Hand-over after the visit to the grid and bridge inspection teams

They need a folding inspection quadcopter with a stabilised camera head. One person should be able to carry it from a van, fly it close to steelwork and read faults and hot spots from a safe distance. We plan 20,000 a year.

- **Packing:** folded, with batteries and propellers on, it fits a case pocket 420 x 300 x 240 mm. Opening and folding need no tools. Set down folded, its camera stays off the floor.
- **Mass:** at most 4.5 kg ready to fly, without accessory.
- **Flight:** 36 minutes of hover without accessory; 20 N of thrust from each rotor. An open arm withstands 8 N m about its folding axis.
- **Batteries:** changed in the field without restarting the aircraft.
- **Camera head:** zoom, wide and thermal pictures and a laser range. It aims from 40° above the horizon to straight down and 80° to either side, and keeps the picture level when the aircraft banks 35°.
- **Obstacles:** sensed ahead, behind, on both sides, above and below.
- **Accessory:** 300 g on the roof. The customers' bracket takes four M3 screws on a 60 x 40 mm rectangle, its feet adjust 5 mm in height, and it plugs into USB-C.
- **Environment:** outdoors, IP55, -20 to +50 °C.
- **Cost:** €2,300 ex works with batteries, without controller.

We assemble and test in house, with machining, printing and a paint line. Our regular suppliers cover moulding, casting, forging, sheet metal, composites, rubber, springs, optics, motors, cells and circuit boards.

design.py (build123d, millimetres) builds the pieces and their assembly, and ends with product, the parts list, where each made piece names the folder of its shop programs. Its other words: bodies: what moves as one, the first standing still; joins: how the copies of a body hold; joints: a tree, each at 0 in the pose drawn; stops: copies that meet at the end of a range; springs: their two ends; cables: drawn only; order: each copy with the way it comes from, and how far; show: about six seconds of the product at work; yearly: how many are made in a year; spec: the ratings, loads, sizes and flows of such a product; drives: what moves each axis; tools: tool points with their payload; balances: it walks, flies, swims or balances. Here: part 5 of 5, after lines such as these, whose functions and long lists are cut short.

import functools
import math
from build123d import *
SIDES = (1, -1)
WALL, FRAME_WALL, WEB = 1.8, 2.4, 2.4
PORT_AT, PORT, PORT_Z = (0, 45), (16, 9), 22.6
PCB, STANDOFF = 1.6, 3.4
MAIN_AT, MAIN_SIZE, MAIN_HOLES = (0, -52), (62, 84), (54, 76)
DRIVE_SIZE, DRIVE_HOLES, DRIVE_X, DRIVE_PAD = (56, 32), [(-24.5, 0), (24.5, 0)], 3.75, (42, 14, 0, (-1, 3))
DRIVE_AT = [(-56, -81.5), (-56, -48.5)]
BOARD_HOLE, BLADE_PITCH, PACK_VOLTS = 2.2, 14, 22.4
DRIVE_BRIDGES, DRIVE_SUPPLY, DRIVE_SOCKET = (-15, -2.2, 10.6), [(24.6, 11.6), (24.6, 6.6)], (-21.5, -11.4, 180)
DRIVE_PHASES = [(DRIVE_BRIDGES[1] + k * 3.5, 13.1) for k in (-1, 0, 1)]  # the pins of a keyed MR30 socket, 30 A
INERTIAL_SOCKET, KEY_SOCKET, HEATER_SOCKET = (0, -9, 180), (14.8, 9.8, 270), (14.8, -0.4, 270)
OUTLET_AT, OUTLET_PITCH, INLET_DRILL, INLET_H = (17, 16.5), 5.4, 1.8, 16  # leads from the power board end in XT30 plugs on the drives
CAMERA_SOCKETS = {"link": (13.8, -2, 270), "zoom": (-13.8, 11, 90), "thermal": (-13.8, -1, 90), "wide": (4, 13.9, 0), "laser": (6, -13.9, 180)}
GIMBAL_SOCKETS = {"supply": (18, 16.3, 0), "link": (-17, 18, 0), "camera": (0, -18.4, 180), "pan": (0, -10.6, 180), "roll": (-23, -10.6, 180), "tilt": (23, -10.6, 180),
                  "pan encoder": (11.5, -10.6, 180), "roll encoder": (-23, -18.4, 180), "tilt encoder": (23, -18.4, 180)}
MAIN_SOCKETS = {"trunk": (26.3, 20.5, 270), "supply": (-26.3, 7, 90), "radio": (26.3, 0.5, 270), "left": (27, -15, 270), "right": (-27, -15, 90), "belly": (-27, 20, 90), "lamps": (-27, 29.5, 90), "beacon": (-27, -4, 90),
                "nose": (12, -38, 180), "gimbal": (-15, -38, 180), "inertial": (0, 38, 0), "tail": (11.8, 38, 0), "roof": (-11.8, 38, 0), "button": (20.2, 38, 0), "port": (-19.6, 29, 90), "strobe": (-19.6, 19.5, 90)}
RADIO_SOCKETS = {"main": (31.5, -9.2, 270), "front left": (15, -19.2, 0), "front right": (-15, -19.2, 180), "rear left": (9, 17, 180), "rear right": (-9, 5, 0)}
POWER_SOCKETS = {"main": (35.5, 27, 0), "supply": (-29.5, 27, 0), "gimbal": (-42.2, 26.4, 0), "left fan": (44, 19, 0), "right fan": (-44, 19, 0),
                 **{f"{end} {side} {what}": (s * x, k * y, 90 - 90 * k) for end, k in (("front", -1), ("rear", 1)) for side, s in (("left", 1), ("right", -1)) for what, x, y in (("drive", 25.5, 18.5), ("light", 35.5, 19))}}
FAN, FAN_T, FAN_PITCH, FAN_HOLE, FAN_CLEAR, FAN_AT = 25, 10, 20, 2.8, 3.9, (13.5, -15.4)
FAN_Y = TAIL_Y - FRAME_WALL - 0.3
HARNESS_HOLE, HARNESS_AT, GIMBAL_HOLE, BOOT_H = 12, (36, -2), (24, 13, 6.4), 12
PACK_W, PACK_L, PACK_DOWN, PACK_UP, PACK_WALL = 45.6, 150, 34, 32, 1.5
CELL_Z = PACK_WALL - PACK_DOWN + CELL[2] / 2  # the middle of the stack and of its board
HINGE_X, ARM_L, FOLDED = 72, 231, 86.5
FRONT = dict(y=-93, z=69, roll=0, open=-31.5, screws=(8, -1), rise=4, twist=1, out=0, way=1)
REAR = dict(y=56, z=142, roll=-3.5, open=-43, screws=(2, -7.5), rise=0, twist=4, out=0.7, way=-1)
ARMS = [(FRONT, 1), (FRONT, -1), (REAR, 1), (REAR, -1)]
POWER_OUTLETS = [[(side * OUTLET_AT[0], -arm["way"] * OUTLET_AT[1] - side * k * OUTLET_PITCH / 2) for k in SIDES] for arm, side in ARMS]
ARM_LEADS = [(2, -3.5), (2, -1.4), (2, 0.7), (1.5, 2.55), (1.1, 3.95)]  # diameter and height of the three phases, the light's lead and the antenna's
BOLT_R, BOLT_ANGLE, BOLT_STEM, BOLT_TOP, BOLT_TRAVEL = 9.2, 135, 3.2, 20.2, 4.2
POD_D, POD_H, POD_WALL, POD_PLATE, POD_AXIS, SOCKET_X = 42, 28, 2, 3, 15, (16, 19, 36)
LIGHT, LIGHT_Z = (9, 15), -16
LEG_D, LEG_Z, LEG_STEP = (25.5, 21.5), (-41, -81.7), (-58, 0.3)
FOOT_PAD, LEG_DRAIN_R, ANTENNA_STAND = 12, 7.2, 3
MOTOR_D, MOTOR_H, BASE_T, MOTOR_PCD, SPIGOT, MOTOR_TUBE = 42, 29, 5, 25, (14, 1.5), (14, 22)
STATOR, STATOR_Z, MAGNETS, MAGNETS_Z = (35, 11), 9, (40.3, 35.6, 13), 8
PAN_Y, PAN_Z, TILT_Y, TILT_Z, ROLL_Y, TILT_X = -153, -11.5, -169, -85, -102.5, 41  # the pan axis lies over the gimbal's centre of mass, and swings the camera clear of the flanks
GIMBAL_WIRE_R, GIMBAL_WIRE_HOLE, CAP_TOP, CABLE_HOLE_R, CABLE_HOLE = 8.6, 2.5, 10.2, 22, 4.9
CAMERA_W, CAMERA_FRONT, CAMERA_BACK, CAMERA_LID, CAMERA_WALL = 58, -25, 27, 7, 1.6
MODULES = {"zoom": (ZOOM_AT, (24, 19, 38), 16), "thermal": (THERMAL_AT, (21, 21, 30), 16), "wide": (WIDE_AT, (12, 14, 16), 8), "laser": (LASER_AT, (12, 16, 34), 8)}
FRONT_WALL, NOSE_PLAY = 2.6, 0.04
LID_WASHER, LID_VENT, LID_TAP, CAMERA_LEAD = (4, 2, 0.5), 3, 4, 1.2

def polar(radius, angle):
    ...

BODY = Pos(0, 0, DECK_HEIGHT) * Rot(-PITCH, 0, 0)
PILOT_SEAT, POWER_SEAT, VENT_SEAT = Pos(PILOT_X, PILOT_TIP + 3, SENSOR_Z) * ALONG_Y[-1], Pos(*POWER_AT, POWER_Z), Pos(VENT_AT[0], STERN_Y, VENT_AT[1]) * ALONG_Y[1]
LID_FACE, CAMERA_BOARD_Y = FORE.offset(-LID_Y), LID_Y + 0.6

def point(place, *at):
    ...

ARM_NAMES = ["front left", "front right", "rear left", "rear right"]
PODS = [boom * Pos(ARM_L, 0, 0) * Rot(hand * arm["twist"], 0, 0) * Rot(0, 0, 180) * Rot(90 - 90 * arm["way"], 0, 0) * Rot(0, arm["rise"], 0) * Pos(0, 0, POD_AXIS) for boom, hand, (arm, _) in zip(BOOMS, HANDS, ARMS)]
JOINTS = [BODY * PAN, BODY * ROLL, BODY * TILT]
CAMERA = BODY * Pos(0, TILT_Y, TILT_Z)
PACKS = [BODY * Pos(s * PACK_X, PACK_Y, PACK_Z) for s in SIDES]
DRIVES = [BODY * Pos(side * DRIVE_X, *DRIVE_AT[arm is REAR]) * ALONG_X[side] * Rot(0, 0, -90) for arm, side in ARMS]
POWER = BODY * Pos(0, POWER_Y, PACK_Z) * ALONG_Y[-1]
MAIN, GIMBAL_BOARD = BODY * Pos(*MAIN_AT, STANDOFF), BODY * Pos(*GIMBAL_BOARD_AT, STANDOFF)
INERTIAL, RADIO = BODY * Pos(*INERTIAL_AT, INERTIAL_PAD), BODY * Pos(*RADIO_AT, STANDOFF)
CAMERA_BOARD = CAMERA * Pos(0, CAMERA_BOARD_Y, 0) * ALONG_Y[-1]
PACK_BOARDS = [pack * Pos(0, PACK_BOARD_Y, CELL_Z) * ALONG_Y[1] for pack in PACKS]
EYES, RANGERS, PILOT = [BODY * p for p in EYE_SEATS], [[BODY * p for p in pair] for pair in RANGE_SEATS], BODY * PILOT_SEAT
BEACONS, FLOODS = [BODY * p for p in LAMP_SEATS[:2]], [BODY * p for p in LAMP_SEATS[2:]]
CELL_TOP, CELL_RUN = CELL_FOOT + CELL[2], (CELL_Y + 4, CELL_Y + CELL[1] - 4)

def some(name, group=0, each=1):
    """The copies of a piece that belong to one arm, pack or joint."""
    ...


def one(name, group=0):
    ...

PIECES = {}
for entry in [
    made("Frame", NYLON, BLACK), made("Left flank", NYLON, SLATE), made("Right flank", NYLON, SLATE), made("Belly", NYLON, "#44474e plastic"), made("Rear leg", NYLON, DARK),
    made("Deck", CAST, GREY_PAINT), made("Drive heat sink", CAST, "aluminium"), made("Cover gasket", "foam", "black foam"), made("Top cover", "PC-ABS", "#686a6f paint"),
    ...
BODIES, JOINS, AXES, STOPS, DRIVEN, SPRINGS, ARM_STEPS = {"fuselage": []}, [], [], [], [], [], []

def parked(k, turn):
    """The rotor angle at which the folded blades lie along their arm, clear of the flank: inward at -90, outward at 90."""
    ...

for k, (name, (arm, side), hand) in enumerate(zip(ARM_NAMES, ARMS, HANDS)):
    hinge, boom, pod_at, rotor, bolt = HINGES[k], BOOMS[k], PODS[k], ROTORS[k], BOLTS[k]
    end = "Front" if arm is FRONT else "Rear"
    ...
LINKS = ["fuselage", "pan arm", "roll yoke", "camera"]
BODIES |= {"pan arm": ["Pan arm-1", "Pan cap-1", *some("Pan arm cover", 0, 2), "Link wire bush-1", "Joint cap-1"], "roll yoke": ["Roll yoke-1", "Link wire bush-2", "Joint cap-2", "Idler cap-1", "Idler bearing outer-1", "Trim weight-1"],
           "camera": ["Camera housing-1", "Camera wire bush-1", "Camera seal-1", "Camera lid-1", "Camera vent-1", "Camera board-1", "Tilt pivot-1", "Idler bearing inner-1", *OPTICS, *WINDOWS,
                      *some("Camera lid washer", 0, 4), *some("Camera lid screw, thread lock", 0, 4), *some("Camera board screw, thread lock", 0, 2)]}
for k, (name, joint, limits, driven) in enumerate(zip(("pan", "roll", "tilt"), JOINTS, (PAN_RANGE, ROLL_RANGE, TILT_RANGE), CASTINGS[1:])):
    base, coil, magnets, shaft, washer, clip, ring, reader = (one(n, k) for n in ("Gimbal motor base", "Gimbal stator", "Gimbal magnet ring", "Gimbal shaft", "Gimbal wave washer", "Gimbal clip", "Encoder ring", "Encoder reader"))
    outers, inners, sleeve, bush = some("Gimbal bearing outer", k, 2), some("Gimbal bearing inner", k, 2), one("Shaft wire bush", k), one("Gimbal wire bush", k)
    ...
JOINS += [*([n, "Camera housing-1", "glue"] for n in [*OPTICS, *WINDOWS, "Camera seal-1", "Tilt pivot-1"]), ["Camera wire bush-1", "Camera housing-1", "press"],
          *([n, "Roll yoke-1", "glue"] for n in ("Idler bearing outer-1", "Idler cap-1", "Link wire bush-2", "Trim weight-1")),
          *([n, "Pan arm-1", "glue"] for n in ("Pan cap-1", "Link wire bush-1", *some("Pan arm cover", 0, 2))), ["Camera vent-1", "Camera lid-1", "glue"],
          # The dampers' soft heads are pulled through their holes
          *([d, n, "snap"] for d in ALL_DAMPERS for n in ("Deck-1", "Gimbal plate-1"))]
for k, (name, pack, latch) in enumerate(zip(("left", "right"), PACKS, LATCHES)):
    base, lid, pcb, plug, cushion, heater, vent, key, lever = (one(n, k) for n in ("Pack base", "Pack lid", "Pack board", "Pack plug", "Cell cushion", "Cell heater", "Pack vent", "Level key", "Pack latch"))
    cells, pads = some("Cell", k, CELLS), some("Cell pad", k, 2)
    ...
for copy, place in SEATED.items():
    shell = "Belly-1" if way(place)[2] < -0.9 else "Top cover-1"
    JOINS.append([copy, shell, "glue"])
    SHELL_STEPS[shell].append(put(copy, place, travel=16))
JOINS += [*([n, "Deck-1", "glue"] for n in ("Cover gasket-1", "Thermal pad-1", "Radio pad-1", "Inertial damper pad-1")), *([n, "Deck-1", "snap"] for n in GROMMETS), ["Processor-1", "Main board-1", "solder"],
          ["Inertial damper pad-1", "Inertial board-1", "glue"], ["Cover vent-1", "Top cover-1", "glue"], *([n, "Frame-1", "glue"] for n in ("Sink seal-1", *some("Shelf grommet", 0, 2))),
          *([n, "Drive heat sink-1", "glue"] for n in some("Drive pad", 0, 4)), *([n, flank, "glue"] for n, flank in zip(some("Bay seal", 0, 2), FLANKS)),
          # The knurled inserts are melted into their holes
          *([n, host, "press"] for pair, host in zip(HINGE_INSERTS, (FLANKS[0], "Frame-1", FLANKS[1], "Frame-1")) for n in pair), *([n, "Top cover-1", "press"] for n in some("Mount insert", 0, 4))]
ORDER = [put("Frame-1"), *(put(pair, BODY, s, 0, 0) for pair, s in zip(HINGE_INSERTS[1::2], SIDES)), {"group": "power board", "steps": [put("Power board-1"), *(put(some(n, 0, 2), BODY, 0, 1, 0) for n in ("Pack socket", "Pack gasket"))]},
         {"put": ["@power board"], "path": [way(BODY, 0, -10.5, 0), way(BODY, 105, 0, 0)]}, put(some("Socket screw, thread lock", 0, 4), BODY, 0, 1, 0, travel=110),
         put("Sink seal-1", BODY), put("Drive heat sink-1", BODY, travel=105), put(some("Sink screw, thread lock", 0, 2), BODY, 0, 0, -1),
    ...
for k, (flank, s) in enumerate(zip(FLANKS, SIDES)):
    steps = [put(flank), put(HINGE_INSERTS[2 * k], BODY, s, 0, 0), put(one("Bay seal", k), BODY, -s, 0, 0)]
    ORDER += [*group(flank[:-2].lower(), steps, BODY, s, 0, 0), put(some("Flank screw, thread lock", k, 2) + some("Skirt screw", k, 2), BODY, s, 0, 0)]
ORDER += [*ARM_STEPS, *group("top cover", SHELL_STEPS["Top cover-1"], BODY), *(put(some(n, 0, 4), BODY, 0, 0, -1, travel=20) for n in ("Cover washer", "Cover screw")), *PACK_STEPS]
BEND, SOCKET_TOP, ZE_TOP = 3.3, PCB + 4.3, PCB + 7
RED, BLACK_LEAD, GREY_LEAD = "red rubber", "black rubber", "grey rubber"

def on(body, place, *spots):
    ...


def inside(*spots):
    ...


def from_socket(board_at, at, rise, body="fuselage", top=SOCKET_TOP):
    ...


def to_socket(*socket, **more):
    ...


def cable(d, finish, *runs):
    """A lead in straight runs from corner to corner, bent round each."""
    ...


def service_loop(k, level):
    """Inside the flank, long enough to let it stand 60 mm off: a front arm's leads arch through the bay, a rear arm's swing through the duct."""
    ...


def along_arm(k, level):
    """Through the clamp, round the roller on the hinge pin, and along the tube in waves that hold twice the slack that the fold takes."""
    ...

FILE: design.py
def up_to(board_at, socket, side, x, y, top=SOCKET_TOP, *between):
    """From the duct through the deck to a board's socket."""
    hole = (side * HARNESS_AT[0] + x, HARNESS_AT[1] + y)
    return inside((*hole, -15), (*hole, 15), *between) + to_socket(board_at, socket, 15 - STANDOFF - top, top=top)


CABLES = []
for k, (name, (arm, side), drive, pod_at) in enumerate(zip(ARM_NAMES, ARMS, DRIVES, PODS)):
    body, front = f"{name} arm", arm is FRONT
    for n, (thick, level) in enumerate(ARM_LEADS):
        x, finish = side * (35.5 + level if n < 3 else 41), GREY_LEAD
        from_bay = [] if front else inside((x, -37, level - 18.8), (side * 17, -37, level - 18.8))
        if n < 3:
            pin, (u, v), finish = DRIVE_PHASES[2 - n if front else n], polar(1.25, 120 * n), BLACK_LEAD
            start = from_socket(drive, pin, (39 if front else abs(x)) - DRIVE_X - PCB - INLET_H, top=PCB + INLET_H)
            start += from_bay and inside((x, -37, DRIVE_AT[1][1] - side * pin[1])) + from_bay
            end = on(body, pod_at, (u - MOTOR_PCD / 2, v, -POD_AXIS), (u - MOTOR_PCD / 2, v, STATOR_Z - 2.4))
        elif n == 3:
            start = from_socket(POWER, POWER_SOCKETS[f"{name} light"], 22 if front else 6.5) + (from_bay and inside((x, -36, -39)) + from_bay)
            end = on(body, pod_at, (0, 3, LIGHT_Z), (-19.6, 3, LIGHT_Z))
        else:
            start = up_to(RADIO, RADIO_SOCKETS[name], side, side * 2.8, -2 * arm["way"], PCB + 1.3, (side * 31, 31, 13), *[(side * 26, 58, 12)] * (not front))[::-1]
            start += inside((side * 45.5, -38.5, -17), (side * 45.5, -38.5, -66), (side * 39, level - 50, -66)) if front else inside((side * 22, 4, level - 21.5))
            end = on(body, pod_at, (7, -3.2, arm["way"] * level - POD_AXIS), (0, -3.2, arm["way"] * level - POD_AXIS), (0, 0, 5 - POD_H), (0, 0, LEG_Z[1] + WALL + ANTENNA_STAND + 36 if front else -POD_H - 1))
        CABLES.append(cable(thick, finish, start, service_loop(k, level), along_arm(k, level), end))
    for finish, pad_at, outlet in zip((RED, BLACK_LEAD), DRIVE_SUPPLY, POWER_OUTLETS[k]):
        CABLES.append(cable(2.6, finish, from_socket(drive, pad_at, 13.5, top=PCB + INLET_H), to_socket(POWER, outlet, 14, top=PCB)))
    CABLES.append(cable(1.6, GREY_LEAD, from_socket(drive, DRIVE_SOCKET, 6), inside((side * 20, -52, DRIVE_AT[arm is REAR][1] + side * 6)), to_socket(POWER, POWER_SOCKETS[f"{name} drive"], 16)))

CABLES += [cable(2.4, BLACK_LEAD, from_socket(POWER, POWER_SOCKETS["main"], 9), inside((35.5, -34.3, -15)), up_to(MAIN, MAIN_SOCKETS["trunk"], 1, -1, 0)[:2], to_socket(MAIN, MAIN_SOCKETS["trunk"], 9)),
           cable(2.2, RED, from_socket(POWER, POWER_SOCKETS["supply"], 9), inside((-32.5, -34.3, -15)), up_to(MAIN, MAIN_SOCKETS["supply"], -1, 2.6, -1)[:2], to_socket(MAIN, MAIN_SOCKETS["supply"], 9)),
           cable(1.8, GREY_LEAD, from_socket(MAIN, MAIN_SOCKETS["radio"], 7), inside((17, -25, 17), (29, 8, 14)), to_socket(RADIO, RADIO_SOCKETS["main"], 6)),
           cable(2.4, RED, from_socket(POWER, POWER_SOCKETS["gimbal"], 8.3, top=ZE_TOP), inside((-42.2, -36.3, -15), (-35, 0.5, -15), (-35, 0.5, 17), (-25, -34, 17), (-25, -76, 20)),
                 to_socket(GIMBAL_BOARD, GIMBAL_SOCKETS["supply"], 8.3, top=ZE_TOP)),
           cable(1.5, GREY_LEAD, from_socket(MAIN, MAIN_SOCKETS["gimbal"], 6), to_socket(GIMBAL_BOARD, GIMBAL_SOCKETS["link"], 6)),
           cable(1.5, GREY_LEAD, from_socket(MAIN, MAIN_SOCKETS["inertial"], 6), to_socket(INERTIAL, INERTIAL_SOCKET, 5.4))]
for s, name in zip(SIDES, ("left fan", "right fan")):
    CABLES.append(cable(1.4, RED, inside((s * 23.5, FAN_Y - FAN_T, -23), (s * 23.5, 34, -26.8), (s * 32, 0, -26.8), (s * 44, -31.4, -22)), to_socket(POWER, POWER_SOCKETS[name], 6.1)))

# Sensors and lamps, as (socket, place, length). The cover's leads lie in a loop, so that it can be lifted 70 mm to reach their plugs.
HEADS = ["nose", "nose", "left", "left", "right", "right", "tail", "tail", "roof", "roof", "belly", "belly"]
SENSORS = [*((head, place, 9) for head, place in zip(HEADS, EYES)), *((head, place, 7) for head, pair in zip(HEADS[::2], RANGERS) for place in pair), ("nose", PILOT, 11),
           ("beacon", BEACONS[0], 6), ("strobe", BEACONS[1], 6), *(("lamps", place, 6) for place in FLOODS), ("button", BODY * POWER_SEAT, 8), ("port", BODY * Pos(*PORT_AT, PORT_Z), 8)]
for n, (head, place, length) in enumerate(SENSORS):
    below = head in ("belly", "strobe", "lamps")
    run = 12.4 - length if below else {"left": 9, "right": 9, "tail": 9, "button": 2.5}.get(head, 4)
    start, x = on("fuselage", place, (0, 0, -length), (0, 0, -length - run)), place.position.X
    if below:
        u, v = polar(1.5, 50 * n)
        CABLES.append(cable(1, GREY_LEAD, start, inside((-14, v - 47, -105.4), (u - 42, v - 47, -106), (u - 42, v - 47, -75), (u - 34, v - 31, -50), (u - 34, v - 31, -17)), up_to(MAIN, MAIN_SOCKETS[head], -1, u, v - 2)))
    else:
        lane, y = math.copysign(8 + n % 5 * 2, x), MAIN_AT[1] + MAIN_SOCKETS[head][1]
        turn = y + (-60 if y > MAIN_AT[1] else 55 if head != "beacon" else -55)
        clear = {"nose": [(math.copysign(22, x), -146, 15)], "tail": [(math.copysign(27, x), 50, 12)] * (abs(x) > 20)}.get(head, [])
        CABLES.append(cable(1, GREY_LEAD, start, inside(*clear, (lane + math.copysign(9, x), turn, 16), (lane, turn, 16)), to_socket(MAIN, MAIN_SOCKETS[head], 5)))


def through_boot(u, v):
    """Down through the bellows in an S, which leaves the dampers their stroke."""
    return on("fuselage", JOINTS[0], (u, 0.7 * v, PAN_Z - BOOT_H - 3.5), (u, 0.7 * v, PAN_Z - BOOT_H + 2), (u, v + (5 if v < 4 else -5), PAN_Z - 3), (u, v, PAN_Z + 3))


def from_gimbal_board(name, pin=None):
    """From a motor's contact, or from the middle of a signal plug."""
    x, y, _ = GIMBAL_SOCKETS[name]
    return from_socket(GIMBAL_BOARD, (x, y), 6) if pin is None else from_socket(GIMBAL_BOARD, (x + 1.5 * (pin - 1), y), 3.5, top=ZE_TOP)


def through_links(last, u, v):
    """Through the shafts that lie before the joint last, at (u, v) in their bores, and on either side of the pan arm's web."""
    aside = math.copysign(1.6, v) + v
    run = through_boot(u, v) + on("pan arm", JOINTS[0], (u, v, 20.5 - u)) + on("pan arm", BODY, (1.5 * aside, PAN_Y + 17, u - 30), (1.5 * aside, u - 118, u - 30), (aside, u - 107.8, -42))
    run += on("pan arm", JOINTS[1], (CABLE_HOLE_R + u, -math.copysign(1.5, v), 5.6), (CABLE_HOLE_R + u, -v, -5.5))
    if last > 1:
        run += on("pan arm", JOINTS[1], (u, v, -8.2)) + on("roll yoke", JOINTS[1], (u, v, 18.3)) + on("roll yoke", BODY, (31.2, 0.5 * v - 120.8, TILT_Z + u), (37.5, -128, TILT_Z + u))
        run += on("roll yoke", JOINTS[2], (CABLE_HOLE_R + v, -u, 4.5), (CABLE_HOLE_R + v, -u, -5.5))
    return run


# In the pan shaft, the wires of the roll and tilt motors and the leads of their encoders lie in a ring round the camera's lead
PHASE_WIRE, ENCODER_LEAD, BUNDLE = 0.8, 0.9, [polar(1.12, 22.5 + 45 * n) for n in range(8)]
for k, (name, joint) in enumerate(zip(("pan", "roll", "tilt"), JOINTS)):
    for n, (u, v) in enumerate(polar(0.5, 120 * n) for n in range(3)):
        coil_at = (u, v + GIMBAL_WIRE_R)
        run = through_links(k, *BUNDLE[3 * k - 3 + n]) + on(LINKS[k], joint, (9, v + 1, u - 6.2), (*coil_at, u - 6.2)) if k else through_boot(*coil_at)
        CABLES.append(cable(PHASE_WIRE, BLACK_LEAD, from_gimbal_board(name, n), run, on(LINKS[k], joint, (*coil_at, 4.7))))
    run = through_links(k, *BUNDLE[-k]) + on(LINKS[k], joint, (9, 0, -4.4), (7.5, -6, -3.8), (4, -7, -3.6)) if k else through_boot(0, -7.6) + on("fuselage", joint, (0, -7.6, -5))
    CABLES.append(cable(ENCODER_LEAD, GREY_LEAD, from_gimbal_board(f"{name} encoder"), run))

# The camera's leads lie in loops, so that its lid can stand 45 mm off while they are plugged in
LOOP_Y = CAMERA_BOARD_Y - SOCKET_TOP - 2.8
CAMERA_LOOPS = {"zoom": [(-9.5, 7), (1.5, 7), (1.5, 21), (-21, 21), (-21, 11)], "thermal": [(-10, -9), (0, -9), (0, -21), (-21, -21), (-21, -1)],
                "wide": [(16, 12), (6, 12), (6, 0), (20, 0), (20, 20)], "laser": [(16, -10), (16, -21), (-4, -21), (-4, -6), (12, -6)]}
for name, loop in CAMERA_LOOPS.items():
    back = CAMERA_FRONT + FRONT_WALL + MODULES[name][1][2]
    spots = [(loop[0][0], back, loop[0][1]), *((x, back + 2.8, z) for x, z in loop[:-1]), (loop[-1][0], LOOP_Y, loop[-1][1])]
    CABLES.append(cable(0.8, GREY_LEAD, on("camera", CAMERA, *spots), to_socket(CAMERA_BOARD, CAMERA_SOCKETS[name], 2.8, "camera")))
CABLES.append(cable(CAMERA_LEAD, BLACK_LEAD, from_gimbal_board("camera"), through_links(3, 0, 0), on("roll yoke", JOINTS[2], (0, 0, -8.2)), on("camera", CAMERA, (-15, 0, 0), (-15, 12, 1), (6, 12, 1), (6, 12, 18), (15, 12, 18)),
                    to_socket(CAMERA_BOARD, CAMERA_SOCKETS["link"], 7, "camera")))

for name, pack, board_at in zip(("left pack", "right pack"), PACKS, PACK_BOARDS):
    key_run = [(0, PACK_L - 2.5, 0), (0, PACK_L - 3.4, 0), (17.2, PACK_L - 3.4, 28.4), (17.2, 21, 28.4), (12.4, 16.5, 28.4), (12.4, 16.5, CELL_Z - KEY_SOCKET[1] + 5)]
    CABLES.append(cable(0.25, "orange plastic", on(name, pack, *key_run), to_socket(board_at, KEY_SOCKET, 1.6, name)))
    CABLES.append(cable(0.3, "orange plastic", on(name, pack, (6.2, CELL_RUN[0], CELL_TOP + 0.2), (6.2, 17, CELL_TOP + 0.2), (6.2, 17, 6)), to_socket(board_at, HEATER_SOCKET, 2, name)))

SPIN, BLADE_JOINTS = [f"{name} rotor" for name in ARM_NAMES], [f"{name} blade {n}" for name in ARM_NAMES for n in (1, 2)]
AT_REST = {name: 2520 + parked(k, -90) for k, name in enumerate(SPIN)}
FULL_THRUST = 20  # newtons a rotor, twice the hover
product = {
    "name": "Folding inspection quadcopter drone with gimbal camera",
    "yearly": 20000,
    "pieces": PIECES,
    "bodies": BODIES,
    "joins": JOINS,
    "joints": AXES,
    "stops": STOPS,
    "springs": SPRINGS,
    "drives": DRIVEN,
    "cables": CABLES,
    "order": ORDER,
    "balances": True,
    "tools": [{"on": "Top cover-1", "at": point(BODY, 0, -70, 28.5), "payload_kg": 0.3}],
    "show": [{"move": dict.fromkeys(BLADE_JOINTS, 90), "seconds": 0.6},
             {"move": dict.fromkeys(SPIN, 720) | {"gimbal pan": 70, "gimbal tilt": -30}, "seconds": 1.1, "steady": True},
             {"move": dict.fromkeys(SPIN, 1800) | {"gimbal pan": -70, "gimbal tilt": -90, "gimbal roll": 20}, "seconds": 1.6, "steady": True},
             {"move": {name: AT_REST[name] - 180 * name.startswith("rear") for name in SPIN} | {"gimbal pan": 0, "gimbal tilt": 0, "gimbal roll": 0}, "seconds": 1.1, "steady": True},
             {"move": dict.fromkeys(BLADE_JOINTS, 0) | {f"{name} lock": BOLT_TRAVEL for name in ARM_NAMES}, "seconds": 0.4},
             {"move": {f"{name} fold": FOLDED - FRONT["open"] for name in ARM_NAMES[:2]}, "seconds": 0.8},
             {"move": {name: AT_REST[name] - 10 for name in SPIN[2:]}, "seconds": 0.4},
             {"move": AT_REST | {f"{name} fold": FOLDED - REAR["open"] for name in ARM_NAMES[2:]}, "seconds": 0.8},
             {"move": {f"{name} lock": 0 for name in ARM_NAMES}, "seconds": 0.2}],
    "spec": {"size": [None, None, 215], "grams": 3770, "volts": PACK_VOLTS, "watts": 440, "run_hours": 0.6, "ip": 55, "celsius": [-20, 50], "use": "outdoor",
             "hot": dict.fromkeys(some("Cell heater", 0, 2), 35),  # the gauge runs them only on cold cells, and stops them at this temperature of the film
             "loads": [{"on": one("Motor base", k), "newtons": FULL_THRUST, "way": [0, 0, 1], "at": point(PODS[k])} for k in (0, 2)] + [{"joint": "front left fold", "newton_metres": 8}]},
}
